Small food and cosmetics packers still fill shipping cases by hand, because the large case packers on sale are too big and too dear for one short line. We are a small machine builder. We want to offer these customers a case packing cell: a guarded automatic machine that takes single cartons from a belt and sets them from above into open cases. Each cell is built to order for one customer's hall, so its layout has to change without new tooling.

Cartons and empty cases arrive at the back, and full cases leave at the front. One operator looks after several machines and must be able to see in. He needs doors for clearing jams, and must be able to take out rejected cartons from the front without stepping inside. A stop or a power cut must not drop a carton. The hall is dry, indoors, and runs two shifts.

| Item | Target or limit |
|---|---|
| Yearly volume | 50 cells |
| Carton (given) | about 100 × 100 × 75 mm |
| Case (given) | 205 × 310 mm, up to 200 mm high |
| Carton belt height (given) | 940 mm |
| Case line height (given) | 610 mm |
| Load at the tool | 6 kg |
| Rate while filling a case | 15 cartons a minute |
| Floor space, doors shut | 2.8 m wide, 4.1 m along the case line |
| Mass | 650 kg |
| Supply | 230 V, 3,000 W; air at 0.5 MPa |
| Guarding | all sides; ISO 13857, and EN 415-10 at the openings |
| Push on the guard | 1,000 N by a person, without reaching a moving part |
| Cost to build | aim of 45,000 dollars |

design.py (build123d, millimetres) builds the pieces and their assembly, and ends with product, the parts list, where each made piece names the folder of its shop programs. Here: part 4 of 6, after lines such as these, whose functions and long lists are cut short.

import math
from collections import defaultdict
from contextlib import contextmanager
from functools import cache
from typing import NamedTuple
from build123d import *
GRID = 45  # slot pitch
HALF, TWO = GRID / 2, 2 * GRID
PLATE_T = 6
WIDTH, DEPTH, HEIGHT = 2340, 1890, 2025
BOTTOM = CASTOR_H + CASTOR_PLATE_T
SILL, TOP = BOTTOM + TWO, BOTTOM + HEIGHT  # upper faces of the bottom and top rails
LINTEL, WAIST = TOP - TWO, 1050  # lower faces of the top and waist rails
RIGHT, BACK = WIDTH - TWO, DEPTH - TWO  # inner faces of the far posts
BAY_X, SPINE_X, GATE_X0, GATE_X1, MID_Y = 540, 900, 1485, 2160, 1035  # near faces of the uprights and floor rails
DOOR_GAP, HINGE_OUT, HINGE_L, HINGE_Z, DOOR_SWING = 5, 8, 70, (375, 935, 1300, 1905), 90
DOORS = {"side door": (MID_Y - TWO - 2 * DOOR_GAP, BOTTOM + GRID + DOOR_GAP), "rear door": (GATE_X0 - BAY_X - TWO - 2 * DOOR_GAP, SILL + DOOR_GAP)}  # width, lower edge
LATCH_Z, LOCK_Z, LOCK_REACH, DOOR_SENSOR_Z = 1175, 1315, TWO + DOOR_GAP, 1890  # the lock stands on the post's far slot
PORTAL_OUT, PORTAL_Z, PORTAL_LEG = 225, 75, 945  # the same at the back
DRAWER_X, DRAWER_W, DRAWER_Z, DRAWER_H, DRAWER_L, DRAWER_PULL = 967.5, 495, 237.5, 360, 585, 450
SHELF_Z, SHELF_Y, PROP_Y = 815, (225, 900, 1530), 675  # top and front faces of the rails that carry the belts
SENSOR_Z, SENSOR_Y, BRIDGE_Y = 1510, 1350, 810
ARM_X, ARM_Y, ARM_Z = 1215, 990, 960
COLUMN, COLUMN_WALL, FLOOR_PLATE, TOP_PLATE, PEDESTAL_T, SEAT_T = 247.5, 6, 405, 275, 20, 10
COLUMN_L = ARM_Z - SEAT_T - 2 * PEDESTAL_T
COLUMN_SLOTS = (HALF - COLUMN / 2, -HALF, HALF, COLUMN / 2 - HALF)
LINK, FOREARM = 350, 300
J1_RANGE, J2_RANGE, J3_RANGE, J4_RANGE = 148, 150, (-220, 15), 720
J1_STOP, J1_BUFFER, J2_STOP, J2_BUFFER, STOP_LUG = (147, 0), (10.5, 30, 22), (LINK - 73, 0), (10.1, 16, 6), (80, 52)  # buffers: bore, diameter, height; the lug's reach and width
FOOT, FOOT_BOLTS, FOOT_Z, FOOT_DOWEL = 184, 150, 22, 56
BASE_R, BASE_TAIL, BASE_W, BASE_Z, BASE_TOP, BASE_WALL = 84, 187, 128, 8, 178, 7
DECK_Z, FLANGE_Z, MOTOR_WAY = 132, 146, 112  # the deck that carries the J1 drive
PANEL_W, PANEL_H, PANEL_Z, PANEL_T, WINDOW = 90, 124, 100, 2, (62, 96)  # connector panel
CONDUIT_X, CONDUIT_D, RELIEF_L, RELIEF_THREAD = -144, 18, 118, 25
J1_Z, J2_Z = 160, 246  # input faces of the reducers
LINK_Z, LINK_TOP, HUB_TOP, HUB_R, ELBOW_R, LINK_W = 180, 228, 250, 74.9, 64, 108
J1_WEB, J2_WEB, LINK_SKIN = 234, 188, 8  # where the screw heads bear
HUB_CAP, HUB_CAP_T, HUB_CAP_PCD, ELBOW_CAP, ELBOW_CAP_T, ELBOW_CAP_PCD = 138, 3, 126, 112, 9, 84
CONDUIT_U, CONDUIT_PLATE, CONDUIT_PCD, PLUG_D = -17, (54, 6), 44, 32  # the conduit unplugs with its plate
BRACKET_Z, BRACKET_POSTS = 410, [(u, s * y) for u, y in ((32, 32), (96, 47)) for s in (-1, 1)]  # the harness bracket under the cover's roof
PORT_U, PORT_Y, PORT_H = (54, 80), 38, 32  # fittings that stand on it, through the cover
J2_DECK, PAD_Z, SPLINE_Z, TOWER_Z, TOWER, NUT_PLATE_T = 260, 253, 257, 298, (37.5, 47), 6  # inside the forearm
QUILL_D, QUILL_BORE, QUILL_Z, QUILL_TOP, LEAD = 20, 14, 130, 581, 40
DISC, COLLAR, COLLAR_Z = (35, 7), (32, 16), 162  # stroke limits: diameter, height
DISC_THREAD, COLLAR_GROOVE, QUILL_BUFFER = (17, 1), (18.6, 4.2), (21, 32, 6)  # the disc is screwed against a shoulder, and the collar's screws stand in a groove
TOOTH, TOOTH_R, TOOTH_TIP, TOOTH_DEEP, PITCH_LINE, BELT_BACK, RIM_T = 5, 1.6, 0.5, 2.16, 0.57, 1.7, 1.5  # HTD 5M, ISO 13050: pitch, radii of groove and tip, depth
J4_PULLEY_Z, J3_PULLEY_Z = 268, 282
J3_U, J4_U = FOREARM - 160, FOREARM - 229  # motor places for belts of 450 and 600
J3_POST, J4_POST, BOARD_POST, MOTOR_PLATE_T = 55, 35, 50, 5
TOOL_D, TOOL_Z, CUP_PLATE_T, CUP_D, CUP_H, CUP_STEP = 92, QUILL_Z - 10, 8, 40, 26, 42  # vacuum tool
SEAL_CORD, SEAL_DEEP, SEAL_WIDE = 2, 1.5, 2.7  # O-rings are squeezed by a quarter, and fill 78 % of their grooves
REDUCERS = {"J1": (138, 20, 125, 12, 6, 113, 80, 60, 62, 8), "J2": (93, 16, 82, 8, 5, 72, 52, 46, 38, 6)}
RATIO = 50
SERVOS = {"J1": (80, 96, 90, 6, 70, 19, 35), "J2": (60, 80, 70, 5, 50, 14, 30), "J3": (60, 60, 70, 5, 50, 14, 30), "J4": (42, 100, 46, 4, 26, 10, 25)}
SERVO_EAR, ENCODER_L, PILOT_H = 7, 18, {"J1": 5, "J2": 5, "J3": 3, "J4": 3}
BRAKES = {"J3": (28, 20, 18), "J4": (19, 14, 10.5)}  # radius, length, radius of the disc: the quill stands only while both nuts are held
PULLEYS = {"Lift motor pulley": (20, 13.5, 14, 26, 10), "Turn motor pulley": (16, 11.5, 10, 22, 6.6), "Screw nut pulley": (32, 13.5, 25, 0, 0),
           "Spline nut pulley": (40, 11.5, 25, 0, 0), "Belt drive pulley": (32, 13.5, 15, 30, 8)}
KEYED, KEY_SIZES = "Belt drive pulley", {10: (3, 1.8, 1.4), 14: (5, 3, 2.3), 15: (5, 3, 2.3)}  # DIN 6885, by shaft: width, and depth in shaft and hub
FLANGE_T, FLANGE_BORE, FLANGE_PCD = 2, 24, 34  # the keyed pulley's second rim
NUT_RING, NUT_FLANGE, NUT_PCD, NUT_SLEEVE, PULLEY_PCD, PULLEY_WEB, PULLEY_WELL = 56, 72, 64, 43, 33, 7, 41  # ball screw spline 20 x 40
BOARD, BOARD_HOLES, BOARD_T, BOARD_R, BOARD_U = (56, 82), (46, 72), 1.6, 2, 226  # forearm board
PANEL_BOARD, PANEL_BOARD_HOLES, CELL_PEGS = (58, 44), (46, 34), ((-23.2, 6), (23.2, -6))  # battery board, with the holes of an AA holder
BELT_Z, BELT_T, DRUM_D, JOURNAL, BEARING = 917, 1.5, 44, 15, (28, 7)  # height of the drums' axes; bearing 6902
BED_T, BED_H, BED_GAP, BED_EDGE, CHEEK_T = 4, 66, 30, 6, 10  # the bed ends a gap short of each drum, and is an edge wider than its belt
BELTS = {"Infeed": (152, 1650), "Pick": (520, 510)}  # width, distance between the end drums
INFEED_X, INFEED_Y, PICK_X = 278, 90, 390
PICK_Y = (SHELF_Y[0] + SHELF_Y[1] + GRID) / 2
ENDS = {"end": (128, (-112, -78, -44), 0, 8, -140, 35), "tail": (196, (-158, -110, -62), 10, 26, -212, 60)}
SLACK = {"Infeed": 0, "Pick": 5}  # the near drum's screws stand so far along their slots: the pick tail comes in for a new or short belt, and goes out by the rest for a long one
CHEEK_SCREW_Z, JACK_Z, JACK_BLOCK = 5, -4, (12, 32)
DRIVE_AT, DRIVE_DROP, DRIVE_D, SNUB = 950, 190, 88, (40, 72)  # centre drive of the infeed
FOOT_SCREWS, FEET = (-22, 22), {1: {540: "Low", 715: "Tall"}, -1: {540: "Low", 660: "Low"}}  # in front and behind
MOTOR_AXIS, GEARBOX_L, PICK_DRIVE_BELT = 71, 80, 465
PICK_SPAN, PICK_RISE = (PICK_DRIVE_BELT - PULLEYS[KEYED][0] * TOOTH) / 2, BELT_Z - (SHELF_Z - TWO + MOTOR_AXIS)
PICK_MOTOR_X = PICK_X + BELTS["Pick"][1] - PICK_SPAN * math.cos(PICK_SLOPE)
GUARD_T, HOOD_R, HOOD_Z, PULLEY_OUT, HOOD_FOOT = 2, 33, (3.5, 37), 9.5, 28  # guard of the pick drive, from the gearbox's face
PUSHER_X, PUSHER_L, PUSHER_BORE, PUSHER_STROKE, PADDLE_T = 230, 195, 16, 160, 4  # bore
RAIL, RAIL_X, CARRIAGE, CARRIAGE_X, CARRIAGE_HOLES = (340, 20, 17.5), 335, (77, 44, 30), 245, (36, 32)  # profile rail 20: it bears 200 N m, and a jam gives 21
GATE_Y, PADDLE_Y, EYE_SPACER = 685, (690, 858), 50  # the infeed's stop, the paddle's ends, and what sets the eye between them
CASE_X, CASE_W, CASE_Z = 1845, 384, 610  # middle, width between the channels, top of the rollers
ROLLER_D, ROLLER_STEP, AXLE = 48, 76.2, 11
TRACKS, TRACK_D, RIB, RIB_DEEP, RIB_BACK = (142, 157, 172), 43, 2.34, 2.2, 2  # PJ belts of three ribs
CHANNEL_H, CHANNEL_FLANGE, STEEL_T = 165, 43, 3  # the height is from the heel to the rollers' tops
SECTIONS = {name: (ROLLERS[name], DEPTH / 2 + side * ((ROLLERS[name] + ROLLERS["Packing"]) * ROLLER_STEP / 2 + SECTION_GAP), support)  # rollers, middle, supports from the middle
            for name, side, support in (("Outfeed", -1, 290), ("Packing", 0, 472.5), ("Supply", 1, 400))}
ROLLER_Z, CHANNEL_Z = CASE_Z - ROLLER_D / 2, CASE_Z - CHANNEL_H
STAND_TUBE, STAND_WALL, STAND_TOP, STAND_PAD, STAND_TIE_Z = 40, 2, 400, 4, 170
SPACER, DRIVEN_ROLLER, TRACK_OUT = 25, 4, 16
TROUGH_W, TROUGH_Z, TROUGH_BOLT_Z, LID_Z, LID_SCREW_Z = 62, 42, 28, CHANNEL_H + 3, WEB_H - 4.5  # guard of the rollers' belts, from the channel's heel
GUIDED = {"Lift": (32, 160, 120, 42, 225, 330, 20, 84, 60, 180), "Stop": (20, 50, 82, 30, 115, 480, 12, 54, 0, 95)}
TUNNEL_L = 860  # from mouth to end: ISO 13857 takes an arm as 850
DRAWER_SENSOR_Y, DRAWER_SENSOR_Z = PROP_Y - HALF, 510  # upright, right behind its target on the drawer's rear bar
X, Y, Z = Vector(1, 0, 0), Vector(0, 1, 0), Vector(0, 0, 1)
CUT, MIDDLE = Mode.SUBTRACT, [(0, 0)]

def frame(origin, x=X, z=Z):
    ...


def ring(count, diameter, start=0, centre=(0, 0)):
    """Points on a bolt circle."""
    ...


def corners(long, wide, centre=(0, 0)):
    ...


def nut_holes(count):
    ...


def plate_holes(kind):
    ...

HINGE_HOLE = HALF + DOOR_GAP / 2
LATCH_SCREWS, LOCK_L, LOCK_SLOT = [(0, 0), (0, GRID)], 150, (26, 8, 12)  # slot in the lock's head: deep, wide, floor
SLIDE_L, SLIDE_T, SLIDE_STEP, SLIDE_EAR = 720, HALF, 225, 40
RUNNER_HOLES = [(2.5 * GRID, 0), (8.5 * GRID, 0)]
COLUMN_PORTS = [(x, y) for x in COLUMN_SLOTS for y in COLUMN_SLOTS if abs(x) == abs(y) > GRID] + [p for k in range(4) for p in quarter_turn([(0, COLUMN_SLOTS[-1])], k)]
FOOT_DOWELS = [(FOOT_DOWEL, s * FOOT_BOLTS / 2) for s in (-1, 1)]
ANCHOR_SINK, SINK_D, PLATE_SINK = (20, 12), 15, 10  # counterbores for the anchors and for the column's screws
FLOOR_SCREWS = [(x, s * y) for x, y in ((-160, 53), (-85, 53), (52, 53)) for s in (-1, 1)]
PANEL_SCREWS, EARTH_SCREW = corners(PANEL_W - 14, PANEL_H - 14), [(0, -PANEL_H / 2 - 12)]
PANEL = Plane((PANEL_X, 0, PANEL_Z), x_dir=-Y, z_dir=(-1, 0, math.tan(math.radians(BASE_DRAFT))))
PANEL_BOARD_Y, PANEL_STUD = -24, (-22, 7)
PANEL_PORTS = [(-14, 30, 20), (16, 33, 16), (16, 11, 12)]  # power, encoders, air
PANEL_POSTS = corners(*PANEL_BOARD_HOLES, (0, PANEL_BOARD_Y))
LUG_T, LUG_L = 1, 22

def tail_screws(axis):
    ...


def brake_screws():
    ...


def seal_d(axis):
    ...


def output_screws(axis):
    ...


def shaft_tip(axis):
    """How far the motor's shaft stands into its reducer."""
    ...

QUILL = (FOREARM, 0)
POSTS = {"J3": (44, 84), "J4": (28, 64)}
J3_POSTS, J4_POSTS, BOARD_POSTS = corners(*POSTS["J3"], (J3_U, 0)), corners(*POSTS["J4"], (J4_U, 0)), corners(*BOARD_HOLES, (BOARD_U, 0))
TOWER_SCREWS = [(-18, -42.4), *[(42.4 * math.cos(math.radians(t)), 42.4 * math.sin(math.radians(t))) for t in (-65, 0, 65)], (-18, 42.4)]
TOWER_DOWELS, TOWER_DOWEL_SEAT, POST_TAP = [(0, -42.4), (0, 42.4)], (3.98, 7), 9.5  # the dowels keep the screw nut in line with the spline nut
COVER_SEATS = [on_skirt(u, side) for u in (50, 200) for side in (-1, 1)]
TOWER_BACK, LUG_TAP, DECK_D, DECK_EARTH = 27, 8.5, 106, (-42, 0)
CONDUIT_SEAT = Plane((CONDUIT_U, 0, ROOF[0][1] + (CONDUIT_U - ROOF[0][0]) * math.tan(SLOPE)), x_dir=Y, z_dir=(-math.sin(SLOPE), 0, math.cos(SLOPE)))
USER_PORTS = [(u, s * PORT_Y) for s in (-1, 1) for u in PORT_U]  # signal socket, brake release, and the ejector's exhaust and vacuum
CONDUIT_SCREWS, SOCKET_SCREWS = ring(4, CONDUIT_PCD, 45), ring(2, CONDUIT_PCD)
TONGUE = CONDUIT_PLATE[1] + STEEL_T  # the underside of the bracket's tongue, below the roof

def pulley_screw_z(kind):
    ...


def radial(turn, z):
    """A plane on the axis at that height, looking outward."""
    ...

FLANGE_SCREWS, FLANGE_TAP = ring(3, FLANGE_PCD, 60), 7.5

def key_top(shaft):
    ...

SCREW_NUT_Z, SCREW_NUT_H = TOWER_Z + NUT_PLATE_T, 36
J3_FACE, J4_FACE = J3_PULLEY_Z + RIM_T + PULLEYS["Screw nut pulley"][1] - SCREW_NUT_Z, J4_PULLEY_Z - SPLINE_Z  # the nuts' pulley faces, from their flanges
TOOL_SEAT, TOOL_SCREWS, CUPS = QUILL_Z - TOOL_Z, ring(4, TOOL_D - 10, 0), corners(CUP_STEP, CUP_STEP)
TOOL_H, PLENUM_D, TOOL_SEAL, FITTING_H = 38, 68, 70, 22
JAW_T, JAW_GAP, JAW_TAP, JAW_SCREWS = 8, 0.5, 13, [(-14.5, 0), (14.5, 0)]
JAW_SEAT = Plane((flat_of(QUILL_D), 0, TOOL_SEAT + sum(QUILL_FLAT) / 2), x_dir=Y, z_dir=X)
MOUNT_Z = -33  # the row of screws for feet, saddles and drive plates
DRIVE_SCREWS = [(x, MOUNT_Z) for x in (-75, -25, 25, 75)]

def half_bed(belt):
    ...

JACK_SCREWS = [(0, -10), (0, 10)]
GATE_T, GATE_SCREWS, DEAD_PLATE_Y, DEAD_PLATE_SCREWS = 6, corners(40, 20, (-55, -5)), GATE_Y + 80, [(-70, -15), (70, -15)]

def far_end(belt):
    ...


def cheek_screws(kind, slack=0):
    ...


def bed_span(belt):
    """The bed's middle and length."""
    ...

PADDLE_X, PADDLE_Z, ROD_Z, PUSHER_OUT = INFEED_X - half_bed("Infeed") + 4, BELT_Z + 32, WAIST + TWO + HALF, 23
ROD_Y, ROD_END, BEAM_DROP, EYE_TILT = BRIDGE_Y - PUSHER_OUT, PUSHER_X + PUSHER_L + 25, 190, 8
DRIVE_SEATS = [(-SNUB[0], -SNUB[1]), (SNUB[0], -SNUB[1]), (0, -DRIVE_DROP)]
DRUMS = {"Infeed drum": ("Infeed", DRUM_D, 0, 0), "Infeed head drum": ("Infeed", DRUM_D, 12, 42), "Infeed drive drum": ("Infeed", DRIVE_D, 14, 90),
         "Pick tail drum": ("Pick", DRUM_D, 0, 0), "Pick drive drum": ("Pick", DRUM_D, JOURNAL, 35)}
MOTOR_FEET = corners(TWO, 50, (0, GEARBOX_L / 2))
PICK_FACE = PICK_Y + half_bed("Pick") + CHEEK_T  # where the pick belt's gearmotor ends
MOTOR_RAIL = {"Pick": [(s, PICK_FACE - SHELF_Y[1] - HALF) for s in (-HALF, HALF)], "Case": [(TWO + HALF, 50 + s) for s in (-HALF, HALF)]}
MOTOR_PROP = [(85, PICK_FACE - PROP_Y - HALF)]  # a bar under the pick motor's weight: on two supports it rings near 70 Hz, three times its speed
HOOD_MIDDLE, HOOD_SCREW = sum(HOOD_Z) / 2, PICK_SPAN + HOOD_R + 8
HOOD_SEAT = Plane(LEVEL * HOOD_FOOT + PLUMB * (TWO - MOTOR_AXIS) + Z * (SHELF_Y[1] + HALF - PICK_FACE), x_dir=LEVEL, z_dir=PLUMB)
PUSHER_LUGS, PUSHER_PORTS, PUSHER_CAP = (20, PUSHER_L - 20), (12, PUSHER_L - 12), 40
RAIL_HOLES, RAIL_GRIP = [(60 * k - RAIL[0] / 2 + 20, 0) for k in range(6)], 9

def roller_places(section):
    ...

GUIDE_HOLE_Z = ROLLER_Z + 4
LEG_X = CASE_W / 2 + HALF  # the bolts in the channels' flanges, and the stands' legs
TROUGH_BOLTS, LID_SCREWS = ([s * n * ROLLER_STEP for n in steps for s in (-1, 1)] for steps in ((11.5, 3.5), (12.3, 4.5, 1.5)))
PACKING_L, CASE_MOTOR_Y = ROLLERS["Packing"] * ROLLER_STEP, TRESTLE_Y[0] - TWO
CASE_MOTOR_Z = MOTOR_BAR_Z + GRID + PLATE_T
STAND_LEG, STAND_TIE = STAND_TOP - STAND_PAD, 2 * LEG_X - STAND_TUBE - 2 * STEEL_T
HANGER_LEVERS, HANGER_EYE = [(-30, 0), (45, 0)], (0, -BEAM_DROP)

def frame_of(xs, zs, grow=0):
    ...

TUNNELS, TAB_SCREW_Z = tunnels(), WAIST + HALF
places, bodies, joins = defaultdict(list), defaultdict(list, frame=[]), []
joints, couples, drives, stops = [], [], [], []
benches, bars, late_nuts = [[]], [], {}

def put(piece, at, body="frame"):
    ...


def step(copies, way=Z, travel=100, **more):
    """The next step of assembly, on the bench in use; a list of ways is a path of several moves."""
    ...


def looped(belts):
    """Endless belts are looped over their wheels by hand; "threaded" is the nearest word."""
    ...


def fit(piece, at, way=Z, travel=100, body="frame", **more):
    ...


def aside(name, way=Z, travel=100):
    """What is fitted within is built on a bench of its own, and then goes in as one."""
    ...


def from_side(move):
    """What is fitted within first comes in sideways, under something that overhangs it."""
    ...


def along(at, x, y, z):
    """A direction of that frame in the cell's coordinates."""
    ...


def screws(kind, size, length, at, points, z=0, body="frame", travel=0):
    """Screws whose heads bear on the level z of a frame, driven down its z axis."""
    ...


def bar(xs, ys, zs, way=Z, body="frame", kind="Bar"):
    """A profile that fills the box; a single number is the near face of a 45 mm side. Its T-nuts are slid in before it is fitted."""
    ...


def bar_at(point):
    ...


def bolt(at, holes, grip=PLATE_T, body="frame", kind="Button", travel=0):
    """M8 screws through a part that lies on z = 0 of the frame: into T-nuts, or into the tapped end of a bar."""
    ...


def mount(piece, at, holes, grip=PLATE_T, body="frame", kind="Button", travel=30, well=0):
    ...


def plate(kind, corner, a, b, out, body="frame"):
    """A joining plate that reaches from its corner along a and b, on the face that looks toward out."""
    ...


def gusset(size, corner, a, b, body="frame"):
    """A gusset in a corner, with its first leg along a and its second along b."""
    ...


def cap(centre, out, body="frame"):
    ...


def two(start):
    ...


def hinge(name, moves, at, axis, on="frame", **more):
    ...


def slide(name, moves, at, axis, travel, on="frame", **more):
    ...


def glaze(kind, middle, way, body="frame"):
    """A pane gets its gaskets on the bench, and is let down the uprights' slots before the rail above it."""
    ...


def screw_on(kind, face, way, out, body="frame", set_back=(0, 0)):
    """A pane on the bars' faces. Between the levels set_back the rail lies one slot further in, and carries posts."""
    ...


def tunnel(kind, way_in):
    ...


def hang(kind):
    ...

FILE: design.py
def lay_upper_frame():
    """Waist rails, top rails, what joins them, and the panes and tunnels that they hold."""
    waist, top, front, rear = two(WAIST), (LINTEL, TOP), Y * HALF, Y * (DEPTH - HALF)
    for kind, way_in in (("Outfeed tunnel", [Z * 200, Y * -TUNNEL_L]), ("Supply tunnel", Z), ("Supply tunnel mouth", Z)):
        tunnel(kind, way_in)
    for kind, middle, way in (("Outfeed pane", front, X), ("Supply pane", rear, X), ("Rear lower pane", rear, X), ("Right lower pane", X * (WIDTH - HALF), Y)):
        glaze(kind, middle, way)
    nuts = []  # those that stand over a pane in its slot go in after it
    benches[-1].append({"put": nuts, "from": list(Z), "travel": TOP - WAIST})
    late_nuts.update(dict.fromkeys([(GATE_X1, HALF), (GATE_X1, DEPTH - HALF), (WIDTH - HALF, BACK)], nuts))
    tunnel("Infeed tunnel", [Y * TWO, Z * 400])
    bar((TWO, BAY_X), DEPTH - GRID, waist)
    for y in (0, DEPTH - GRID):
        bar((GATE_X0 + TWO, GATE_X1), y, waist)
    bar(GRID, (TWO, BACK), waist)
    bar(WIDTH - GRID, (MID_Y + TWO, BACK), waist)
    bar(GRID, (TWO, BACK), SENSOR_Z)
    for x, y, a, b in ((TWO, GRID, X, Y), (TWO, DEPTH - GRID, X, -Y), (BAY_X, DEPTH - GRID, -X, -Y), (WIDTH - GRID, MID_Y + TWO, -X, Y), (WIDTH - GRID, BACK, -X, -Y)):
        with from_side((a + b) * GRID):
            gusset("Small", (x, y, WAIST + HALF), a, b)
    plate("Splice plate", (GATE_X0 - GRID, GRID, WAIST), X, Z, Y)
    for x, y, out in ((GATE_X1 - GRID, GRID, Y), (GATE_X1 - GRID, DEPTH - GRID, -Y), (GATE_X0, DEPTH - GRID, -Y)):
        plate("Long strap", (x, y, WAIST + GRID), X, Z, out)
    for y, way in ((TWO, Y), (BACK, -Y)):
        for z in (WAIST, SENSOR_Z):
            gusset("Small", (TWO - HALF, y, z), way, -Z)
    bar((TWO, TWO + 4 * GRID), SENSOR_Y, SENSOR_Z)
    gusset("Small", (TWO, SENSOR_Y, SENSOR_Z + HALF), X, -Y)
    cap((TWO + 4 * GRID, SENSOR_Y + HALF, SENSOR_Z + HALF), X)
    for kind in TUNNELS:
        hang(kind)
    glaze("Front upper pane", front, X)
    glaze("Rear upper pane", rear, X)
    for y in (0, BACK):
        bar((TWO, RIGHT), two(y), top)
    for x in (0, RIGHT):
        bar(two(x), (TWO, BACK), top)
    for y, way, out in ((0, Y, -Y), (DEPTH, -Y, Y)):
        for x, side in ((0, X), (GATE_X0, X), (WIDTH, -X)):
            plate("Corner plate", (x, y, TOP), side, -Z, out)
        gusset("Large", (GATE_X1, y + way.Y * HALF, LINTEL), -X, -Z)
        gusset("Large", (HALF, y + way.Y * TWO, LINTEL), way, -Z)
        plate("Splice plate", (WIDTH, y, TOP), way, -Z, X)
    for x, side in ((0, X), (WIDTH, -X)):
        plate("Corner plate", (x, 0, TOP), side, Y, Z)
    for x, side in ((TWO, X), (BAY_X, -X)):
        gusset("Large", (x, BACK + HALF, LINTEL), side, -Z)
    plate("Splice plate", (WIDTH, MID_Y, TOP), -Z, Y, X)


def lay_portal(face, out):
    """The tunnel round the case conveyor, on the cage's front or back."""
    head, far = PORTAL_Z + PORTAL_LEG, face + out.Y * PORTAL_OUT
    y, left = min(far, far + out.Y * GRID), GATE_X0 + GRID
    for x in (left, GATE_X1):
        for z, sides in ((BOTTOM, (Z,)), (head, (Z, -Z))):
            bar(x, tuple(sorted((face, far))), z, out)
            for side in sides:
                gusset("Small", (x + HALF, face, z + GRID * (side == Z)), out, side)
        bar(x, y, (PORTAL_Z, head), out, kind="Leg")
        gusset("Small", (x + HALF, far, BOTTOM + GRID), -out, Z)
        gusset("Small", (x + HALF, far, head), -out, -Z)
        fit("Foot", Pos(x + HALF, y + HALF), -Z, 20)
    bar((left, GATE_X1 + GRID), y, head)
    for x, side in ((left, X), (GATE_X1 + GRID, -X)):
        plate("Angle plate", (x, far + out.Y * GRID, head + GRID), side, -Z, out)

def lay_door(name, edge, way, out):
    """A guard door whose hinge edge stands at a point of the cage's outer face."""
    def span(s0, s1, zs):
        a, b = edge + way * s0, edge + way * s1 - out * GRID
        return bar(tuple(sorted((a.X, b.X))), tuple(sorted((a.Y, b.Y))), zs, Z, name)

    (wide, foot), head, inside = DOORS[name], LINTEL - DOOR_GAP, edge - out * GRID
    with aside(name, out, 100):
        span(0, GRID, (foot, head))
        span(GRID, wide - GRID, foot)
        span(wide - GRID, wide, (foot, head))
        for s, side in ((0, way), (wide, -way)):
            gusset("Small", edge - out * HALF + way * s + side * GRID + Z * (foot + GRID), side, Z, name)
        for level, zs in (("Lower", two(WAIST)), ("Upper", head - GRID)):
            glaze(f"{level} {name} pane", edge - out * HALF, way, name)
            span(GRID, wide - GRID, zs)
        for s, side in ((0, way), (wide, -way)):
            plate("Angle plate", inside + way * s + Z * head, side, -Z, -out, name)
            plate("Long strap", inside + way * s + Z * (WAIST + GRID), side, Z, -out, name)
    pin = edge - way * DOOR_GAP / 2
    for z in HINGE_Z:
        at = frame(pin + Z * z, way, out)
        leaves = [put("Hinge post leaf", at), put("Hinge door leaf", at, name)]
        step(leaves, out, 30)
        for side, body in ((-1, "frame"), (1, name)):
            bolt(at, [(side * HINGE_HOLE, y) for y, _ in nut_holes(2)], body=body)
    stile = edge + way * (wide - HALF)
    handle, switch = frame(stile + Z * LATCH_Z, -way, out), frame(stile + way * LOCK_REACH + Z * LOCK_Z, Z, out)
    latch, lock = put("Door latch", handle, name), put("Guard lock", switch)
    step([latch, lock], out, 60)
    bolt(handle, LATCH_SCREWS, body=name)
    bolt(switch, nut_holes(2))
    hinge(name, name, pin + out * HINGE_OUT, way.cross(out), range=[0, DOOR_SWING], holds_by=[latch, lock])
    stops.append({"joint": name, "at": 0, "between": [latch, bar_at(edge + way * (wide + HALF) - out + Z * WAIST)[5]]})
    stops.append({"joint": name, "at": DOOR_SWING, "between": leaves[::-1]})


def lay_drawer():
    """The open frame of a drawer, on two slides. Its pane shuts the hatch, and a coded sensor stops the cell when it is drawn."""
    right, top = DRAWER_X + DRAWER_W, DRAWER_Z + DRAWER_H
    sides = ((DRAWER_X - SLIDE_T, X, 1, (1, 3)), (right + SLIDE_T, -X, -1, (0, 2)))
    seat = frame((SPINE_X + GRID, DRAWER_SENSOR_Y, DRAWER_SENSOR_Z), Z, X)
    mount("Splice plate", seat * Pos(-TWO, -GRID - HALF), [(HALF, HALF), (2 * TWO - HALF, HALF)])
    fit("Door sensor", seat * Pos(0, 0, PLATE_T), X, 30)
    through_bolts(seat * Pos(0, 0, 2 * PLATE_T), nut_holes(2), 2 * PLATE_T, 20)
    with aside("drawer", -Y, 800):
        for y in (-GRID, DRAWER_L):
            bar(DRAWER_X, y, (DRAWER_Z, top), Z, "drawer")
            for z in (DRAWER_Z, top - GRID):
                bar((DRAWER_X + GRID, right - GRID), y, z, X, "drawer")
            bar(right - GRID, y, (DRAWER_Z, top), Z, "drawer")
            for x in (DRAWER_X, right - GRID):
                cap((x + HALF, y + HALF, top), Z, "drawer")
            if y < 0:
                screw_on("Drawer pane", Vector(), X, Y, "drawer")
                for x, z in frame_of((DRAWER_X, right - GRID), (DRAWER_Z, top - GRID)):
                    bar(x, (0, DRAWER_L), z, Y, "drawer")
        for z, way in ((DRAWER_Z + GRID, Z), (top - GRID, -Z)):
            for y, side in ((0, Y), (DRAWER_L, -Y)):
                gusset("Small", (right - GRID, y - side.Y * HALF, z), -X, way, "drawer")
                for x in (DRAWER_X, right - GRID):
                    gusset("Small", (x + HALF, y, z), side, way, "drawer")
        for z in (DRAWER_Z, top - GRID):
            plate("Short strap", (DRAWER_X, -GRID, z), X, Z, -Y, "drawer")
            plate("Short strap", (DRAWER_X, DRAWER_L + GRID, z), X, Z, Y, "drawer")
        mount("Handle", frame((DRAWER_X + DRAWER_W / 2, -GRID, top - HALF), X, -Y), [(-1.5 * GRID, 0), (1.5 * GRID, 0)], body="drawer")
        mount("Door target", frame((DRAWER_X, DRAWER_L + HALF, DRAWER_SENSOR_Z), -Z, -X), nut_holes(2), body="drawer")
    for x, out, hand, used in sides:
        at = frame((x, 0, DRAWER_Z + HALF), Y, out)
        members = [put("Left slide rail" if hand > 0 else "Right slide rail", at), put("Slide runner", at, "drawer")]
        step(members, -Y, 800)
        bolt(at, [(HALF + SLIDE_STEP * k, -hand * SLIDE_EAR) for k in used])
        bolt(at * Pos(0, 0, SLIDE_T) * Rot(180, 0, 0), RUNNER_HOLES, body="drawer", travel=40)
    slide("drawer", "drawer", (DRAWER_X, 0, DRAWER_Z), -Y, [0, DRAWER_PULL])
    stops.extend({"joint": "drawer", "at": end, "between": members[::-1]} for end in (0, DRAWER_PULL))


def lay_screwed_panes():
    """They go on last and come off with a key. No threadlocker here: it cracks the plastic."""
    screw_on("Front gate pane", Y * GRID, X, Y)
    screw_on("Rear gate pane", Y * DEPTH, X, Y)
    screw_on("Right upper pane", X * WIDTH, Y, X)
    for kind in ("Left lower pane", "Left upper pane"):
        screw_on(kind, Vector(), Y, -X, set_back=two(WAIST))


def upside_down(z=0):
    return Pos(0, 0, z) * Rot(180, 0, 0)


def flipped(points):
    return [(x, -y) for x, y in points]


def set_screws(size, length, at, z, seats, body):
    """Set screws that bear on a shaft: the direction of each, and the radius that its tip meets."""
    for turn, radius in seats:
        screws("Set", size, length, at * Location(radial(turn, z)), MIDDLE, radius + length, body)


def lay_pedestal():
    """Two ties hold the column in the cage's floor. The floor plate's holes are for anchors on site."""
    centre = Pos(ARM_X, ARM_Y)
    under, over = centre * upside_down(PEDESTAL_T), centre * Pos(0, 0, PEDESTAL_T + COLUMN_L)
    half, nuts = Vector(COLUMN, COLUMN) / 2, []
    with aside("pedestal", Z, 2200):
        column = fit("Column", centre * Pos(0, 0, PEDESTAL_T))
        benches[-1].append({"put": nuts, "from": list(Z), "travel": COLUMN_L})
        bars.append((under.position - half, over.position + half, Z, nuts, "frame", column))
        for piece, at in (("Floor plate", under), ("Top plate", over)):
            fit(piece, at, along(at, 0, 0, 1), 30)
            screws("Cap", 8, 30, at, COLUMN_PORTS, PEDESTAL_T - PLATE_SINK)
        plate_ = fit("Seat plate", ARM * Pos(0, 0, -SEAT_T))
        dowels = [put("Dowel 6x20", ARM * Pos(x, y, -SEAT_T)) for x, y in FOOT_DOWELS]
        step(dowels, Z, 20)
        joins.extend([dowel, plate_, "press"] for dowel in dowels)
    for out in (-Y, Y):
        face, outer = ARM_Y + out.Y * COLUMN / 2, ARM_Y + out.Y * (COLUMN / 2 + GRID)
        bar((SPINE_X + TWO, GATE_X0), min(face, outer), (BOTTOM, SILL), out)
        for x, side in ((SPINE_X + TWO, X), (GATE_X0, -X)):
            for z in (BOTTOM + HALF, SILL - HALF):
                gusset("Small", (x, outer, z), side, out)
        for s in COLUMN_SLOTS[::3]:
            gusset("Tall", (ARM_X + s, face, SILL), Z, out)


def servo(axis, at, body):
    """A servo with its encoder, and on J3 and J4 its brake."""
    pair = [put(f"{axis} servo", at, body), put(f"{axis} rotor", at, f"{axis} rotor")]
    up, tail = along(at, 0, 0, 1), SERVOS[axis][1]
    step(pair, up, 60)
    if axis in BRAKES:
        brake = [put(f"{axis} brake", at * Pos(0, 0, tail), body), put(f"{axis} brake disc", at * Pos(0, 0, tail), f"{axis} rotor")]
        step(brake, up, 40)
        joins.append([brake[1], pair[1], "press"])
        tail += BRAKES[axis][1]
    if axis == "J3":
        screws("Cap", 4, 22, at, brake_screws(), tail - 5, body)
    fit(f"{axis} encoder", at * Pos(0, 0, tail), up, 20, body)
    screws("Cap", 3, 25 if axis == "J4" else 12, at, tail_screws(axis), tail + 6, body)
    return pair


def o_ring(bore, at, way, body="frame"):
    """A ring in a groove whose floor is z = 0 of the frame."""
    fit(f"O-ring {bore}x{SEAL_CORD}", at * Pos(0, 0, SEAL_DEEP / 2), way, 30, body)


def strain_wave(axis, at, fixed, driven):
    """Wave generator, seal, reducer and its bolts, on the input face z = 0 of the frame."""
    _, high, pcd, count, size, *_ = REDUCERS[axis]
    out = along(at, 0, 0, 1)
    wave = fit(f"{axis} wave generator", at, out, 40, f"{axis} rotor")
    screws("Cap", 5, 12, at, MIDDLE, shaft_tip(axis) + 3, f"{axis} rotor")
    o_ring(seal_d(axis), at, out, fixed)
    unit = [put(f"{axis} reducer", at, fixed), put(f"{axis} flexspline", at, driven)]
    step(unit, out, 70)
    screws("Cap", size, {"J1": 45, "J2": 30}[axis], at, ring(count, pcd, 180 / count), high, fixed)
    return wave, unit[1]


def board(piece, at, holes, body):
    up = along(at, 0, 0, 1)
    fit(piece, at, up, 20, body)
    screws("Cap", 3, 6, at, holes, BOARD_T, body)


def socket(piece, d, at, wall, body):
    up = along(at, 0, 0, 1)
    fit(piece, at, up, 20, body)
    fit(f"Lock nut M{d}", at * Pos(0, 0, -wall - 4), -up, 12, body)


def lay_base():
    fit("Base", ARM)
    with aside("J1 drive", Z, 200):
        fit("J1 motor flange", ARM * Pos(0, 0, FLANGE_Z))
        motor = ARM * upside_down(FLANGE_Z)
        o_ring(SERVOS["J1"][4], ARM * Pos(0, 0, FLANGE_Z), -Z)
        pair = servo("J1", motor, "frame")
        screws("Cap", 6, 14, motor, ring(4, SERVOS["J1"][2], 45), SERVO_EAR)
    wave, flexspline = strain_wave("J1", ARM * Pos(0, 0, J1_Z), "frame", "link")
    fit("Conduit relief", ARM * Pos(CONDUIT_X, 0, BASE_TOP), Z, 20)
    panel = ARM * Location(PANEL)
    with aside("connector panel", PANEL.z_dir, 60):
        fit("Connector panel", panel)
        for piece, (x, y, d) in zip(("Power socket", "Encoder socket", "Air union"), PANEL_PORTS):
            socket(piece, d, panel * Pos(x, y, PANEL_T), PANEL_T, "frame")
        screws("Button", 5, 8, panel, [PANEL_STUD], PANEL_T)
        fit("Earth lug M5", PANEL_EARTH, -PANEL.z_dir, 10)
        fit("Nut M5", PANEL_EARTH * Pos(0, 0, LUG_T), -PANEL.z_dir, 10)
        inside, holes = panel * Pos(0, PANEL_BOARD_Y) * upside_down(), corners(*PANEL_BOARD_HOLES)
        step([put("Standoff M3x15", inside * Pos(x, y)) for x, y in holes], -PANEL.z_dir, 10)
        screws("Button", 3, 8, panel, PANEL_POSTS, PANEL_T)
        board("Battery board", inside * Pos(0, 0, 15), holes, "frame")
    screws("Button", 4, 8, panel, PANEL_SCREWS, PANEL_T)
    fit("Earth lug M5", BASE_EARTH, PANEL.z_dir, 10)
    screws("Button", 5, 8, BASE_EARTH, MIDDLE, LUG_T)
    floor = ARM * upside_down(BASE_Z)
    fit("Base floor", floor, -Z, 20)
    screws("Button", 4, 10, floor, FLOOR_SCREWS, PANEL_T)
    hinge("J1", "link", ARM.position, Z, range=[-J1_RANGE, J1_RANGE])
    hinge("J1 rotor", "J1 rotor", ARM.position, Z)
    couples.append({"follows": "J1 rotor", "drive": "J1", "ratio": -RATIO, "between": [wave, flexspline], "unit": True})
    # 2.4 N m x 50 x 0.7. Top speed is for the empty tool: stretched with the payload, the arm has 6.4 kg m2, and the tool's 10 m/s2 take 100 N m and allow 220 deg/s
    drives.append({"joint": "J1", "by": pair, "rated": 85, "peak": 250, "speed": 440, "brake": False})


def belt_motor(axis, u, post, pulley, pulley_z):
    """A servo on its slotted plate, with its pulley, set down on four posts."""
    plate_at = FORE * Pos(u, 0, PAD_Z + post)
    motor, wheel_at = plate_at * Pos(0, 0, MOTOR_PLATE_T), FORE * Pos(u, 0, pulley_z + RIM_T)
    _, _, pcd, screw, _, shaft, _ = SERVOS[axis]
    step([put(f"Standoff M5x{post}", FORE * Pos(u + x, y, PAD_Z), "forearm") for x, y in corners(*POSTS[axis])], Z, 12)
    with aside(f"{axis} drive", Z, 80):
        fit(f"{axis} motor plate", plate_at, body="forearm")
        pair = servo(axis, motor, "forearm")
        screws("Cap", screw, 12, motor, ring(4, pcd, 45), SERVO_EAR, "forearm")
        wheel = fit(pulley, wheel_at, -Z, 40, f"{axis} rotor")
        set_screws(4, 5, wheel_at, pulley_screw_z(pulley), ((0, key_top(shaft)), (90, shaft / 2)), f"{axis} rotor")
    screws("Cap", 5, 12, plate_at, corners(*POSTS[axis]), MOTOR_PLATE_T, "forearm")
    hinge(f"{axis} rotor", f"{axis} rotor", motor.position, Z, "forearm")
    return pair, wheel


def lay_harness():
    """The bracket is wired in the open; the cover goes over it, and the conduit is plugged in last."""
    at, roof, out = FORE * Pos(0, 0, BRACKET_Z), FORE * Location(CONDUIT_SEAT), CONDUIT_SEAT.z_dir
    step([put(f"Standoff M5x{BRACKET_Z - J2_DECK}", FORE * Pos(u, y, J2_DECK), "forearm") for u, y in BRACKET_POSTS], Z, 12)
    with aside("harness bracket", Z, 200):
        fit("Harness bracket", at, body="forearm")
        fit("Harness socket", roof, -out, 20, "forearm")
        screws("Cap", 3, 6, roof * upside_down(-TONGUE - 3), SOCKET_SCREWS, 0, "forearm")
        fit("Ejector", at * Pos(0, PORT_Y), -Z, 50, "forearm")
        step([put("Lock nut M12", at * Pos(u, y, STEEL_T), "forearm") for u, y in USER_PORTS[2:]], Z, 40)
        for piece, (u, y) in zip(("Signal socket", "Brake release button"), USER_PORTS):
            socket(piece, 12, at * Pos(u, y, STEEL_T), STEEL_T, "forearm")
    screws("Cap", 5, 12, at, BRACKET_POSTS, STEEL_T, "forearm")
    fit("Cover", FORE, Z, 320, "forearm")
    for seat_ in COVER_SEATS:
        screws("Button", 4, 10, FORE * Location(seat_), MIDDLE, 0, "forearm")
    with aside("conduit", out, 40):
        fit("Conduit plate", roof * Pos(0, 0, -CONDUIT_PLATE[1]), body="forearm")
        fit("Conduit relief", roof, out, 20, "forearm")
        fit("Harness plug", roof, -out, 12, "forearm")
    screws("Button", 4, 10, roof, CONDUIT_SCREWS, 0, "forearm")


def lay_forearm():
    axis = FORE * Pos(*QUILL)
    forearm = fit("Forearm", FORE, body="forearm")
    dowels = [put("Dowel 4x12", axis * Pos(x, y, TOWER_Z + NUT_PLATE_T - 12), "forearm") for x, y in TOWER_DOWELS]
    step(dowels, Z, 20)
    joins.extend([dowel, forearm, "press"] for dowel in dowels)
    motor = FORE * Pos(0, 0, J2_DECK)
    o_ring(SERVOS["J2"][4], motor * Pos(0, 0, -SEAL_DEEP), Z, "forearm")
    elbow = servo("J2", motor, "forearm")
    screws("Cap", 5, 16, motor, ring(4, SERVOS["J2"][2], 45), SERVO_EAR, "forearm")
    fit("Earth lug M5", FORE_EARTH, Z, 10, "forearm")
    screws("Button", 5, 8, FORE_EARTH, MIDDLE, LUG_T, "forearm")
    wave, flexspline = strain_wave("J2", FORE * upside_down(J2_Z), "forearm", "link")

    lower = axis * Pos(0, 0, SPLINE_Z)
    step([put("Spline nut bearing", lower, "forearm"), put("Spline nut", lower, "spline nut")], Z, 100)
    screws("Cap", 4, 14, lower, ring(6, NUT_PCD, 30), 6, "forearm")
    turn_wheel = fit("Spline nut pulley", axis * upside_down(J4_PULLEY_Z + RIM_T + PULLEYS["Spline nut pulley"][1]), Z, 50, "spline nut")
    screws("Cap", 4, 14, axis, ring(4, PULLEY_PCD, 45), J4_PULLEY_Z + PULLEY_WEB, "spline nut")
    turn_belt = fit("Turn belt", FORE * Pos(J4_U, 0, J4_PULLEY_Z + RIM_T + 0.5), Z, 50, "forearm")
    upper = axis * Pos(0, 0, SCREW_NUT_Z)
    with aside("quill", Z, 220):
        fit("Nut plate", axis * Pos(0, 0, TOWER_Z), body="forearm")
        _, screw_nut, quill = unit = [put("Screw nut bearing", upper, "forearm"), put("Screw nut", upper, "screw nut"), put("Quill", axis, "quill")]
        step(unit, Z, 220)
        screws("Cap", 4, 12, upper, ring(6, NUT_PCD, 30), 6, "forearm")
        lift_belt = fit("Lift belt", FORE * Pos(J3_U, 0, J3_PULLEY_Z + RIM_T + 0.5), -Z, 200, "forearm")
        face = upper * upside_down(J3_FACE)
        lift_wheel = fit("Screw nut pulley", face, -Z, 200, "screw nut")
        screws("Cap", 4, 14, face, ring(4, PULLEY_PCD, 45), PULLEY_WEB, "screw nut")
    screws("Cap", 4, 14, axis, TOWER_SCREWS, SCREW_NUT_Z, "forearm")
    joins.append([fit("Quill buffer", upper * Pos(0, 0, SCREW_NUT_H), Z, 260, "screw nut"), screw_nut, "glue"])
    turn, turn_pinion = belt_motor("J4", J4_U, J4_POST, "Turn motor pulley", J4_PULLEY_Z)
    lift, lift_pinion = belt_motor("J3", J3_U, J3_POST, "Lift motor pulley", J3_PULLEY_Z)
    step([put(f"Standoff M3x{BOARD_POST}", FORE * Pos(x, y, PAD_Z), "forearm") for x, y in BOARD_POSTS], Z, 10)
    board("Forearm board", FORE * Pos(BOARD_U, 0, PAD_Z + BOARD_POST), corners(*BOARD_HOLES), "forearm")

    lay_harness()
    fit("Top collar", axis * Pos(0, 0, QUILL_TOP - DISC[1]), Z, 20, "quill")
    with aside("lower collar", -Z, 70):
        collar = fit("Lower collar", axis * Pos(0, 0, COLLAR_Z), body="quill")
        joins.append([fit("Quill buffer", axis * Pos(0, 0, COLLAR_Z + COLLAR[1]), Z, 20, "quill"), collar, "glue"])
    for z, d in ((QUILL_TOP - DISC[1] / 2, DISC_THREAD[0]), (COLLAR_Z + COLLAR[1] / 2, COLLAR_GROOVE[0])):
        set_screws(4, 6, axis, z, ((0, d / 2), (120, d / 2)), "quill")

    hinge("J2", "forearm", FORE.position, Z, "link", range=[-J2_RANGE, J2_RANGE])
    hinge("J2 rotor", "J2 rotor", FORE.position, Z, "forearm")
    hinge("J4", "spline nut", axis.position, Z, "forearm", range=[-J4_RANGE, J4_RANGE])
    slide("J3", "quill", lower.position, Z, list(J3_RANGE), "spline nut")
    hinge("screw nut", "screw nut", axis.position, Z, "forearm")
    couples.extend([
        {"follows": "J2 rotor", "drive": "J2", "ratio": RATIO, "between": [wave, flexspline], "unit": True},
        {"follows": "screw nut", "drive": "J3", "ratio": -360 / LEAD, "between": [screw_nut, quill], "unit": True},
        {"follows": "J3 rotor", "drive": "screw nut", "between": [lift_pinion, lift_wheel], "belt": lift_belt},
        {"follows": "J4 rotor", "drive": "J4", "between": [turn_pinion, turn_wheel], "belt": turn_belt}])
    drives.extend([
        {"joint": "J2", "by": elbow, "rated": 33, "peak": 73, "speed": 700, "brake": False},  # the reducer's ratings; the motor would give 44
        # 0.64 N m x 1.6 on the lead; the load is 70 N, and the brake holds 325. A push on the work is limited to 200 N, which keeps the elbow's bearing under its 91 N m
        {"joint": "J3", "by": lift, "rated": 140, "peak": 420, "speed": 2000, "brake": True, "with": "J4"},
        {"joint": "J4", "by": turn, "rated": 3.5, "peak": 10.5, "speed": 2500, "brake": True}])  # 0.32 N m x 5 x 2.5 x 0.9; the brake holds 4 N m, and the hanging load asks 0.45


def lay_tool():
    hub = FORE * Pos(*QUILL, TOOL_Z)
    plate_at = hub * Pos(0, 0, -CUP_PLATE_T)
    with aside("tool", -Z, 40):
        fit("Tool hub", hub, body="quill")
        fit("Rotary fitting", hub * Pos(0, 0, TOOL_SEAT), Z, 40, "quill")
        o_ring(TOOL_SEAL, hub * Pos(0, 0, -SEAL_DEEP), -Z, "quill")
        fit("Cup plate", plate_at, -Z, 20, "quill")
        screws("Cap", 4, 16, plate_at * upside_down(), TOOL_SCREWS, 0, "quill")
        step([put("Suction cup", plate_at * Pos(x, y), "quill") for x, y in CUPS], -Z, 10)
    fit("Tool clamp", hub * Location(JAW_SEAT), X, 30, "quill")
    screws("Cap", 4, 20, hub * Location(JAW_SEAT), JAW_SCREWS, JAW_T, "quill")


def lay_arm():
    """All screws of the arm go in with threadlocker, but for the cover's four: it cracks the plastic."""
    with aside("arm", Z, 1300):
        lay_base()
        fit("Link", ARM, Z, 80, "link")
        screws("Cap", 8, 25, ARM, output_screws("J1"), J1_WEB, "link")
        fit("J1 buffer", ARM * Pos(*J1_STOP, LINK_Z - J1_BUFFER[2]), -Z, 30, "link")
        screws("Cap", 10, 40, ARM * upside_down(LINK_Z), [J1_STOP], J1_BUFFER[2], "link")
        pin, = screws("Cap", 6, 14, ARM, [J2_STOP], LINK_TOP, "link")
        joins.append([fit("J2 buffer", ARM * Pos(*J2_STOP, LINK_TOP), Z, 20, "link"), pin, "glue"])
        fit("Hub cap", ARM * Pos(0, 0, HUB_TOP - HUB_CAP_T), Z, 10, "link")
        screws("Flush", 4, 10, ARM, ring(4, HUB_CAP_PCD, 45), HUB_TOP, "link")
        with aside("forearm", Z, 60):
            lay_forearm()
        screws("Cap", 6, 25, FORE * upside_down(J2_WEB), output_screws("J2"), 0, "link")
        cap_at = FORE * upside_down(LINK_Z)
        fit("Elbow cap", cap_at, -Z, 20, "link")
        screws("Flush", 4, 16, cap_at, ring(4, ELBOW_CAP_PCD, 45), ELBOW_CAP_T, "link")
        lay_tool()
    screws("Cap", 10, 50, ARM, corners(FOOT_BOLTS, FOOT_BOLTS), FOOT_Z)


ARM = Pos(ARM_X, ARM_Y, ARM_Z)
FORE = ARM * Pos(LINK, 0)
BASE_EARTH = ARM * Location(PANEL) * Pos(*EARTH_SCREW[0]) * Rot(0, 0, 180)
PANEL_EARTH = ARM * Location(PANEL) * Pos(*PANEL_STUD) * Rot(0, 0, 20) * upside_down()
FORE_EARTH = FORE * Pos(*DECK_EARTH, J2_DECK) * Rot(0, 0, 90)


def side_of(at, belt, hand):
    """The outer face of a bed's side, looking outward with y up; x runs with the belt on the side hand = 1, and against it on the other."""
    return at * frame((0, -hand * half_bed(belt), 0), hand * X, -hand * Y)


def drum(kind, at, x, z, body, hand=1):
    """A drum with its two bearings; its shaft end points to the side hand."""
    axis, half = at * frame((x, 0, z), X, -hand * Y), half_bed(DRUMS[kind][0])
    with aside(body, along(at, 0, 0, -1) if z else along(at, 1 if x else -1, 0, 0), 60):
        name = fit(kind, axis, body=body)
        for end in (1, -1):
            seat_ = axis * (Pos(0, 0, half) if end > 0 else upside_down(-half))
            rings = [put("Bearing inner ring", seat_, body), put("Bearing outer ring", seat_)]
            step(rings, along(axis, 0, 0, end), 110)
            joins.append([rings[0], name, "press"])
    hinge(body, body, axis.position, along(at, 0, 1, 0))
    return name, axis


def cheeks(at, belt, x, end):
    """The two plates that carry drums at x: end is 1 or -1 at the belt's ends, and 0 at the drive."""
    kind, slack = (far_end(belt), 0) if end > 0 else ("end", SLACK[belt])
    for hand in (1, -1):
        face = side_of(at * Pos(x, 0), belt, hand)
        piece = {0: "Drive plate", -1: f"Right {kind} plate", 1: f"Left {kind} plate"}[end * hand]
        fit(piece, face * Pos(0, 0, CHEEK_T) * Rot(0, 180, 0), along(face, 0, 0, 1), 110)
        screws("Button", 5, 14, face, [(end * hand * s, z) for s, z in cheek_screws(kind, slack)] if end else DRIVE_SCREWS, CHEEK_T)


def take_ups(at, belt, x, end):
    """A jack screw, threaded up to its head, with its lock nut behind each of the tail's plates."""
    long, *_, place, screw = ENDS[far_end(belt)]
    for hand in (1, -1):
        face = side_of(at * Pos(x, 0), belt, hand) * Pos(end * hand * place, JACK_Z)
        fit("Take-up block", face, along(face, 0, 0, 1), 20)
        screws("Button", 5, 14, face, JACK_SCREWS, CHEEK_T)
        jack = face * frame((0, 0, CHEEK_T / 2), Z, -end * hand * X)
        fit("Nut M5", jack * Pos(0, 0, JACK_BLOCK[0] / 2) * Rot(0, 0, 90), along(face, 0, 0, 1), 20)
        screws("Cap", 5, screw, jack, MIDDLE, place + long + screw)


def follow(body, leader, wheels, belt, **more):
    couples.append({"follows": body, "drive": leader, "between": wheels, "belt": belt, **more})

def lay_infeed():
    at, (wide, length) = frame((INFEED_X, INFEED_Y, BELT_Z), Y, Z), BELTS["Infeed"]
    for y in SHELF_Y:
        fit("Saddle", frame((INFEED_X, y + HALF, SHELF_Z), X, -Y), Z, 30)
        bolt(Pos(INFEED_X, y + HALF, SHELF_Z), nut_holes(2), BED_T)
    with aside("infeed", [Z * 30, X * 100, Y * 40, Z * 800]):
        fit("Infeed bed", at * frame((bed_span("Infeed")[0], 0, 0), Y, X))
        head, tail = drum("Infeed head drum", at, 0, 0, "infeed head", -1), drum("Infeed drum", at, length, 0, "infeed tail")
        snubs = [drum("Infeed drum", at, DRIVE_AT + x, z, f"infeed snub {k + 1}") for k, (x, z) in enumerate(DRIVE_SEATS[:2])]
        driver = drum("Infeed drive drum", at, DRIVE_AT, -DRIVE_DROP, "infeed", -1)
        belt = fit("Infeed belt", at * frame((0, wide / 2, 0), X, -Y), along(at, 0, 1, 0), 300)
        for x, end in ((0, -1), (length, 1), (DRIVE_AT, 0)):
            cheeks(at, "Infeed", x, end)
        take_ups(at, "Infeed", length, 1)
        fit("Long key", driver[1], along(driver[1], 1, 0, 0), 10, "infeed")
        box = side_of(at * Pos(DRIVE_AT, 0, -DRIVE_DROP), "Infeed", -1) * Pos(0, 0, CHEEK_T)
        pair = [put("Worm gearmotor", box), put("Worm gearmotor output", box * Rot(0, 0, 180), "infeed")]
        step(pair, -X, 110)
        screws("Cap", 6, 16, box, ring(4, 100, 45), 8, travel=110)
    for hand in (1, -1):
        screws("Button", 5, 8, side_of(at, "Infeed", hand), [(hand * (y + HALF - INFEED_Y + s), MOUNT_Z) for y in SHELF_Y for s in (-12, 12)], BED_T + 0.2)
    left, right = (Vector(INFEED_X + hand * half_bed("Infeed"), 0, BELT_Z) for hand in (-1, 1))
    fit("Infeed stop", frame(left + Vector(-GATE_T, GATE_Y), Y, X), Z, 130)
    screws("Button", 5, 14, frame(left + Y * GATE_Y, -Y, -X), [(-s, z) for s, z in GATE_SCREWS], GATE_T)
    fit("Dead plate", frame(right + Y * DEAD_PLATE_Y, X, -Y), X, 30)
    screws("Button", 5, 8, frame(right + Y * DEAD_PLATE_Y, Y, X), DEAD_PLATE_SCREWS, GUARD_T)
    for body, (name, _), crossed in (("infeed head", head, False), ("infeed tail", tail, False), ("infeed snub 1", snubs[0], True), ("infeed snub 2", snubs[1], True)):
        follow(body, "infeed", [name, driver[0]], belt, crossed=crossed)
    drives.append({"joint": "infeed", "by": pair, "rated": 14, "peak": 28, "speed": 560, "brake": False})  # 1.23 N m x 15 x 0.76; 0.43 m/s


def gearmotor(bed, at, body):
    """A gearmotor screwed to its bed from below; gives the pair, and the frame of its shaft."""
    shaft = at * frame((0, 0, MOTOR_AXIS), Z, -Y)
    fit(bed, at * Pos(0, 0, -PLATE_T))
    pair = [put("Gearmotor", at), put("Gearmotor shaft", shaft, body)]
    step(pair, Z, 30)
    screws("Cap", 8, 20, at * upside_down(), flipped(MOTOR_FEET), PLATE_T)
    hinge(body, body, shaft.position, along(shaft, 0, 0, 1))
    return pair, shaft


def over_key(at, z, body):
    """One set screw on a pulley's key, and one on its shaft; like all screws of the conveyors' drives, they go in with threadlocker."""
    set_screws(4, 5, at, z, ((0, key_top(JOURNAL)),), body)
    set_screws(4, 6, at, z, ((90, JOURNAL / 2),), body)


def drive_pulley(at, body):
    with aside(body + " pulley", Y, 40):
        wheel = fit(KEYED, at, body=body)
        fit("Pulley flange", at * upside_down(), -Y, 10, body)
        screws("Flush", 3, 8, at * upside_down(), FLANGE_SCREWS, FLANGE_T, body)
    over_key(at, pulley_screw_z(KEYED), body)
    return wheel


PICK_HEAD, PICK_MOTOR = Vector(PICK_X + BELTS["Pick"][1], PICK_FACE, BELT_Z), Vector(PICK_MOTOR_X, PICK_FACE, BELT_Z - PICK_RISE)


def lay_pick_belt():
    """The motor's bed slides in its slot to tension the drive."""
    at, (wide, length) = Pos(PICK_X, PICK_Y, BELT_Z), BELTS["Pick"]
    foot, hood = frame(PICK_MOTOR - Z * MOTOR_AXIS, -X, Z), frame(PICK_MOTOR, PICK_HEAD - PICK_MOTOR, Y)
    with aside("pick drive", [Y * -100, Z * 500]):
        pair, shaft = gearmotor("Pick motor bed", foot, "pick motor")
        pinion = drive_pulley(shaft * Pos(0, 0, PULLEY_OUT), "pick motor")
    bolt(foot * upside_down(), flipped(MOTOR_RAIL["Pick"]))
    prop = foot.position.Z - PLATE_T - GRID  # a bar carries the bed's far end
    bar((SPINE_X - 5 * GRID, SPINE_X), PROP_Y, prop, -Z)
    gusset("Small", (SPINE_X, PROP_Y + HALF, prop), -X, -Z)
    bolt(foot * Pos(0, 0, -PLATE_T), MOTOR_PROP)
    with aside("pick belt", [X * 20, Z * 150]):
        fit("Pick bed", at * frame((length / 2, 0, 0), Y, X))
        tail, head = drum("Pick tail drum", at, 0, 0, "pick tail"), drum("Pick drive drum", at, length, 0, "pick belt drum", -1)
        belt = fit("Pick belt", at * frame((0, wide / 2, 0), X, -Y), Y, 600)
        cheeks(at, "Pick", 0, -1)
        cheeks(at, "Pick", length, 1)
        take_ups(at, "Pick", 0, -1)
        fit("Short key", head[1], X, 10, "pick belt drum")
        wheel = drive_pulley(frame(PICK_HEAD + Y * PULLEY_OUT, X, Y), "pick belt drum")
        for hand, feet in FEET.items():
            for x, kind in feet.items():
                face = side_of(at * Pos(x - PICK_X, 0), "Pick", hand)
                fit(f"{kind} belt foot", face * frame((0, SHELF_Z - BELT_Z, 0), -Z, X), along(face, 0, 0, 1), 20)
                screws("Button", 5, 8, face, [(s, MOUNT_Z) for s in FOOT_SCREWS], BED_T)
    for y, feet in zip(SHELF_Y, FEET.values()):
        bolt(Pos(0, y + HALF, SHELF_Z), [(x, 0) for x in feet], BED_T)
    drive_belt = put("Pick drive belt", hood * Pos(0, 0, PULLEY_OUT + 0.75))
    looped([drive_belt])
    up, out, lid = along(hood, 1, 0, 0), along(hood, 0, 1, 0), hood * frame((0, HOOD_R, HOOD_MIDDLE), X, Y)
    fit("Pick drive hood", hood, [out * -2 * HOOD_R, Z * 250])
    bolt(hood * Location(HOOD_SEAT), MIDDLE)
    fit("Hood lid", lid, up, 250)
    screws("Button", 4, 12, lid, [(HOOD_SCREW, 0)], GUARD_T)
    fit("Nut M4", lid * Pos(HOOD_SCREW, 0) * upside_down(-5), -out, 10)
    follow("pick belt drum", "pick motor", [wheel, pinion], drive_belt)
    follow("pick tail", "pick belt drum", [tail[0], head[0]], belt)
    drives.append({"joint": "pick motor", "by": pair, "rated": 9, "peak": 18, "speed": 1050, "brake": False})  # 1.23 N m x 8 x 0.92; 0.43 m/s


def slot_nut(at, size):
    """A single T-nut in the slot under a frame."""
    out = along(at, 0, 0, 1)
    _, _, axis, nuts, owner, _ = bar_at(at.position - out)
    nuts.append(put(f"T-nut 1xM{size}", frame(at.position, axis, out), owner))


def stud(piece, at, grip=0):
    """A part with an M8 stud of its own, screwed into a T-nut."""
    slot_nut(at, 8)
    return put(piece, at * Pos(0, 0, grip))


def lay_pusher():
    """The bridge over the infeed, with the paddle on its rail, the cylinder that pushes it across, and the eye that calls it."""
    z = WAIST + TWO
    rail, carriage = (Pos(x, BRIDGE_Y + HALF) * upside_down(z) for x in (RAIL_X, CARRIAGE_X))
    with aside("bridge", Z, 260):
        bar((GRID, BAY_X), BRIDGE_Y, z)
        cap((BAY_X, BRIDGE_Y + HALF, z + HALF), X)
        step([put("Pusher rail", rail), put("Pusher carriage", carriage, "pusher")], -Z, 40)
        free = [(x, y) for x, y in RAIL_HOLES if abs(RAIL_X + x - CARRIAGE_X) > CARRIAGE[0] / 2]
        for hole in free:
            slot_nut(rail * Pos(*hole), 5)
        screws("Cap", 5, 20, rail, free, RAIL_GRIP)
        at = frame((PUSHER_X, BRIDGE_Y, ROD_Z), X, -Y)
        pair = [put("Pusher cylinder", at), put("Pusher rods", at, "pusher")]
        step(pair, -Y, 50)
        bolt(Pos(PUSHER_X, BRIDGE_Y + HALF, z + GRID), [(x, 0) for x in PUSHER_LUGS])
        fit("Paddle", frame((PADDLE_X - PADDLE_T, ROD_Y, PADDLE_Z), Y, X), -Z, 100, "pusher")
        screws("Cap", 5, 12, carriage, corners(*CARRIAGE_HOLES), CARRIAGE[2] + PADDLE_T, "pusher")
        screws("Cap", 6, 14, frame((ROD_END, ROD_Y, ROD_Z), Z, X), MIDDLE, PADDLE_T, "pusher")
    for y, way in ((BRIDGE_Y, -Y), (BRIDGE_Y + GRID, Y)):
        gusset("Small", (TWO - HALF, y, z), way, Z)
    slide("pusher", "pusher", carriage.position - Z * RAIL[2], X, [0, PUSHER_STROKE])
    drives.append({"joint": "pusher", "by": pair, "rated": 100, "peak": 120, "speed": 400, "brake": False})  # at 0.5 and 0.6 MPa; 6 kg of product need 47 N
    at = frame((TWO + 50, BRIDGE_Y, ROD_Z), X, -Y)
    eye = at * Pos(*HANGER_EYE, PLATE_T + EYE_SPACER) * Rot(0, 0, -90)
    with aside("sensor hanger", -Y, 20):
        fit("Sensor hanger", at)
        fit("Eye spacer", eye * Pos(0, 0, -EYE_SPACER), -Y, 20)
        fit("Photo eye", eye, -Y, 20)
        screws("Cap", 8, 70, eye, MIDDLE, PLATE_T)
        fit("Nut M8", eye * upside_down(-PLATE_T - EYE_SPACER), Y, 12)
    step([stud("Clamping lever", at * Pos(x, y), PLATE_T) for x, y in HANGER_LEVERS], -Y, 20)


def through_bolts(at, points, grip, length):
    screws("Button", 8, length, at, points)
    step([put("Nut M8", at * Pos(x, y) * upside_down(-grip)) for x, y in points], along(at, 0, 0, -1), 16)


def stand(y):
    """A welded H under the channels."""
    with aside(f"stand at {y:g}", -Z, 60):
        tie = fit("Stand tie", frame((CASE_X - STAND_TIE / 2, y, STAND_TIE_Z + STAND_TUBE / 2), Y, X))
        for side in (1, -1):
            x = CASE_X + side * (LEG_X - STEEL_T)
            leg = fit("Stand leg", Pos(x, y, STAND_PAD), side * X, 20)
            welded = [tie, fit("Stand foot", Pos(x, y), -Z, 20), fit("Stand head", frame((CASE_X + side * LEG_X, y, CHANNEL_Z), side * X, -side * Y), side * X, 60)]
            joins.extend([piece, leg, "weld"] for piece in welded)
    through_bolts(Pos(CASE_X, y, CHANNEL_Z + STEEL_T), [(-LEG_X, 0), (LEG_X, 0)], 2 * STEEL_T, 16)


def channel_at(section, side):
    return frame((CASE_X + side * CASE_W / 2, SECTIONS[section][1], CHANNEL_Z), -side * X, side * Y)


def guide(piece, side, y, rows, turn=Location()):
    """A guide on spacers outside a channel."""
    web = frame((CASE_X + side * CASE_W / 2, y, GUIDE_HOLE_Z), -side * Y, -side * X)
    points = [(ROLLER_STEP * s, 0) for s in rows]
    screws("Button", 8, 40, web, points)
    step([put("Spacer", web * Pos(x, 0, -STEEL_T - SPACER)) for x, _ in points], side * X, 40)
    fit(piece, frame((CASE_X + side * (CASE_W / 2 + STEEL_T + SPACER), y, GUIDE_HOLE_Z), -side * X, side * Y) * turn, side * X, 50)
    step([put("Nut M8", web * Pos(x, 0) * upside_down(-2 * STEEL_T - SPACER)) for x, _ in points], side * X, 12)


def lay_section(section):
    """Two channels with the rollers between them; the belts go over the rollers' heads before the second channel. Gives each roller's copy and joint, and the belts."""
    middle, rollers = SECTIONS[section][1], []
    fit(f"{section} channel", channel_at(section, -1))
    copies = []
    for k, y in enumerate(roller_places(section)):
        at, body = frame((CASE_X, middle + y, ROLLER_Z), Z, X), f"{section.lower()} roller {k + 1}"
        kind = "Ribbed" if section == "Packing" else "Plain"
        rollers.append((put(f"{kind} roller", at, body), body))
        step([rollers[-1][0], put(f"{kind} roller axle", at)], X, 20)
        hinge(body, body, at.position, X)
    if section == "Packing":
        for k, y in enumerate(roller_places(section)[:-1]):
            copies.append(put("Roller belt", frame((CASE_X + TRACKS[k % 2] - 1.5 * RIB, middle + y, ROLLER_Z), Y, X)))
            (a, first), (b, second) = rollers[k:k + 2] if k >= DRIVEN_ROLLER else rollers[k:k + 2][::-1]
            follow(second, first, [b, a], copies[-1])
        copies.append(put("Case drive belt", frame(CASE_SHAFT - X * 1.5 * RIB, CASE_WHEEL - CASE_SHAFT, X)))
        looped(copies)
    fit(f"{section} channel", channel_at(section, 1), X, 20)
    return rollers, copies


CASE_MOTOR = Vector(CASE_X + TRACKS[2] - TRACK_OUT, CASE_MOTOR_Y, CASE_MOTOR_Z)
CASE_SHAFT, CASE_WHEEL = CASE_MOTOR + Vector(TRACK_OUT, 0, MOTOR_AXIS), Vector(CASE_X + TRACKS[2], SECTIONS["Packing"][1] + roller_places("Packing")[DRIVEN_ROLLER], ROLLER_Z)


def lay_trough():
    at = channel_at("Packing", 1)
    with aside("trough", -Z, 150):
        trough = fit("Belt trough", at)
        for z in (1 - PACKING_L / 2, PACKING_L / 2 - 1 - GUARD_T):
            joins.append([fit("Trough end", at * Pos(0, 0, z), Z, 130), trough, "weld"])
    through_bolts(at * frame((-STEEL_T, TROUGH_BOLT_Z, 0), Z, -X), [(y, 0) for y in TROUGH_BOLTS], STEEL_T + GUARD_T, 14)
    fit("Trough lid", at, [Z * 18, X * -40, Z * 120])
    screws("Button", 3, 5, at * frame((-STEEL_T, LID_SCREW_Z, 0), Z, -X), [(y, 0) for y in LID_SCREWS], GUARD_T)


def splice(y, out):
    """Straps under both channels' flanges keep two sections in line."""
    for side in (-1, 1):
        at = frame((CASE_X + side * LEG_X, y, CHANNEL_Z), Y, -Z) * Pos(-GRID, -HALF)
        fit("Short strap", at, [out * 15, Z * -20, X * -side * TWO])
        through_bolts(at * Pos(0, 0, PLATE_T), plate_holes("Short strap"), PLATE_T + STEEL_T, 16)


def guided(kind, at, newtons):
    """A guided cylinder with its joint and drive; it gives its force at 0.5 MPa, and a fifth more at 0.6."""
    body = f"case {kind.lower()}"
    pair = [put(f"{kind} cylinder", at), put(f"{kind} rods", at, body)]
    step(pair, along(at, 0, -1, 0), 40)
    slide(body, body, at.position, Z, [0, GUIDED[kind][1]])
    drives.append({"joint": body, "by": pair, "rated": newtons, "peak": 1.2 * newtons, "speed": 300, "brake": False})
    return body, at * frame((0, GUIDED[kind][3] / 2, 0), X, -Y)
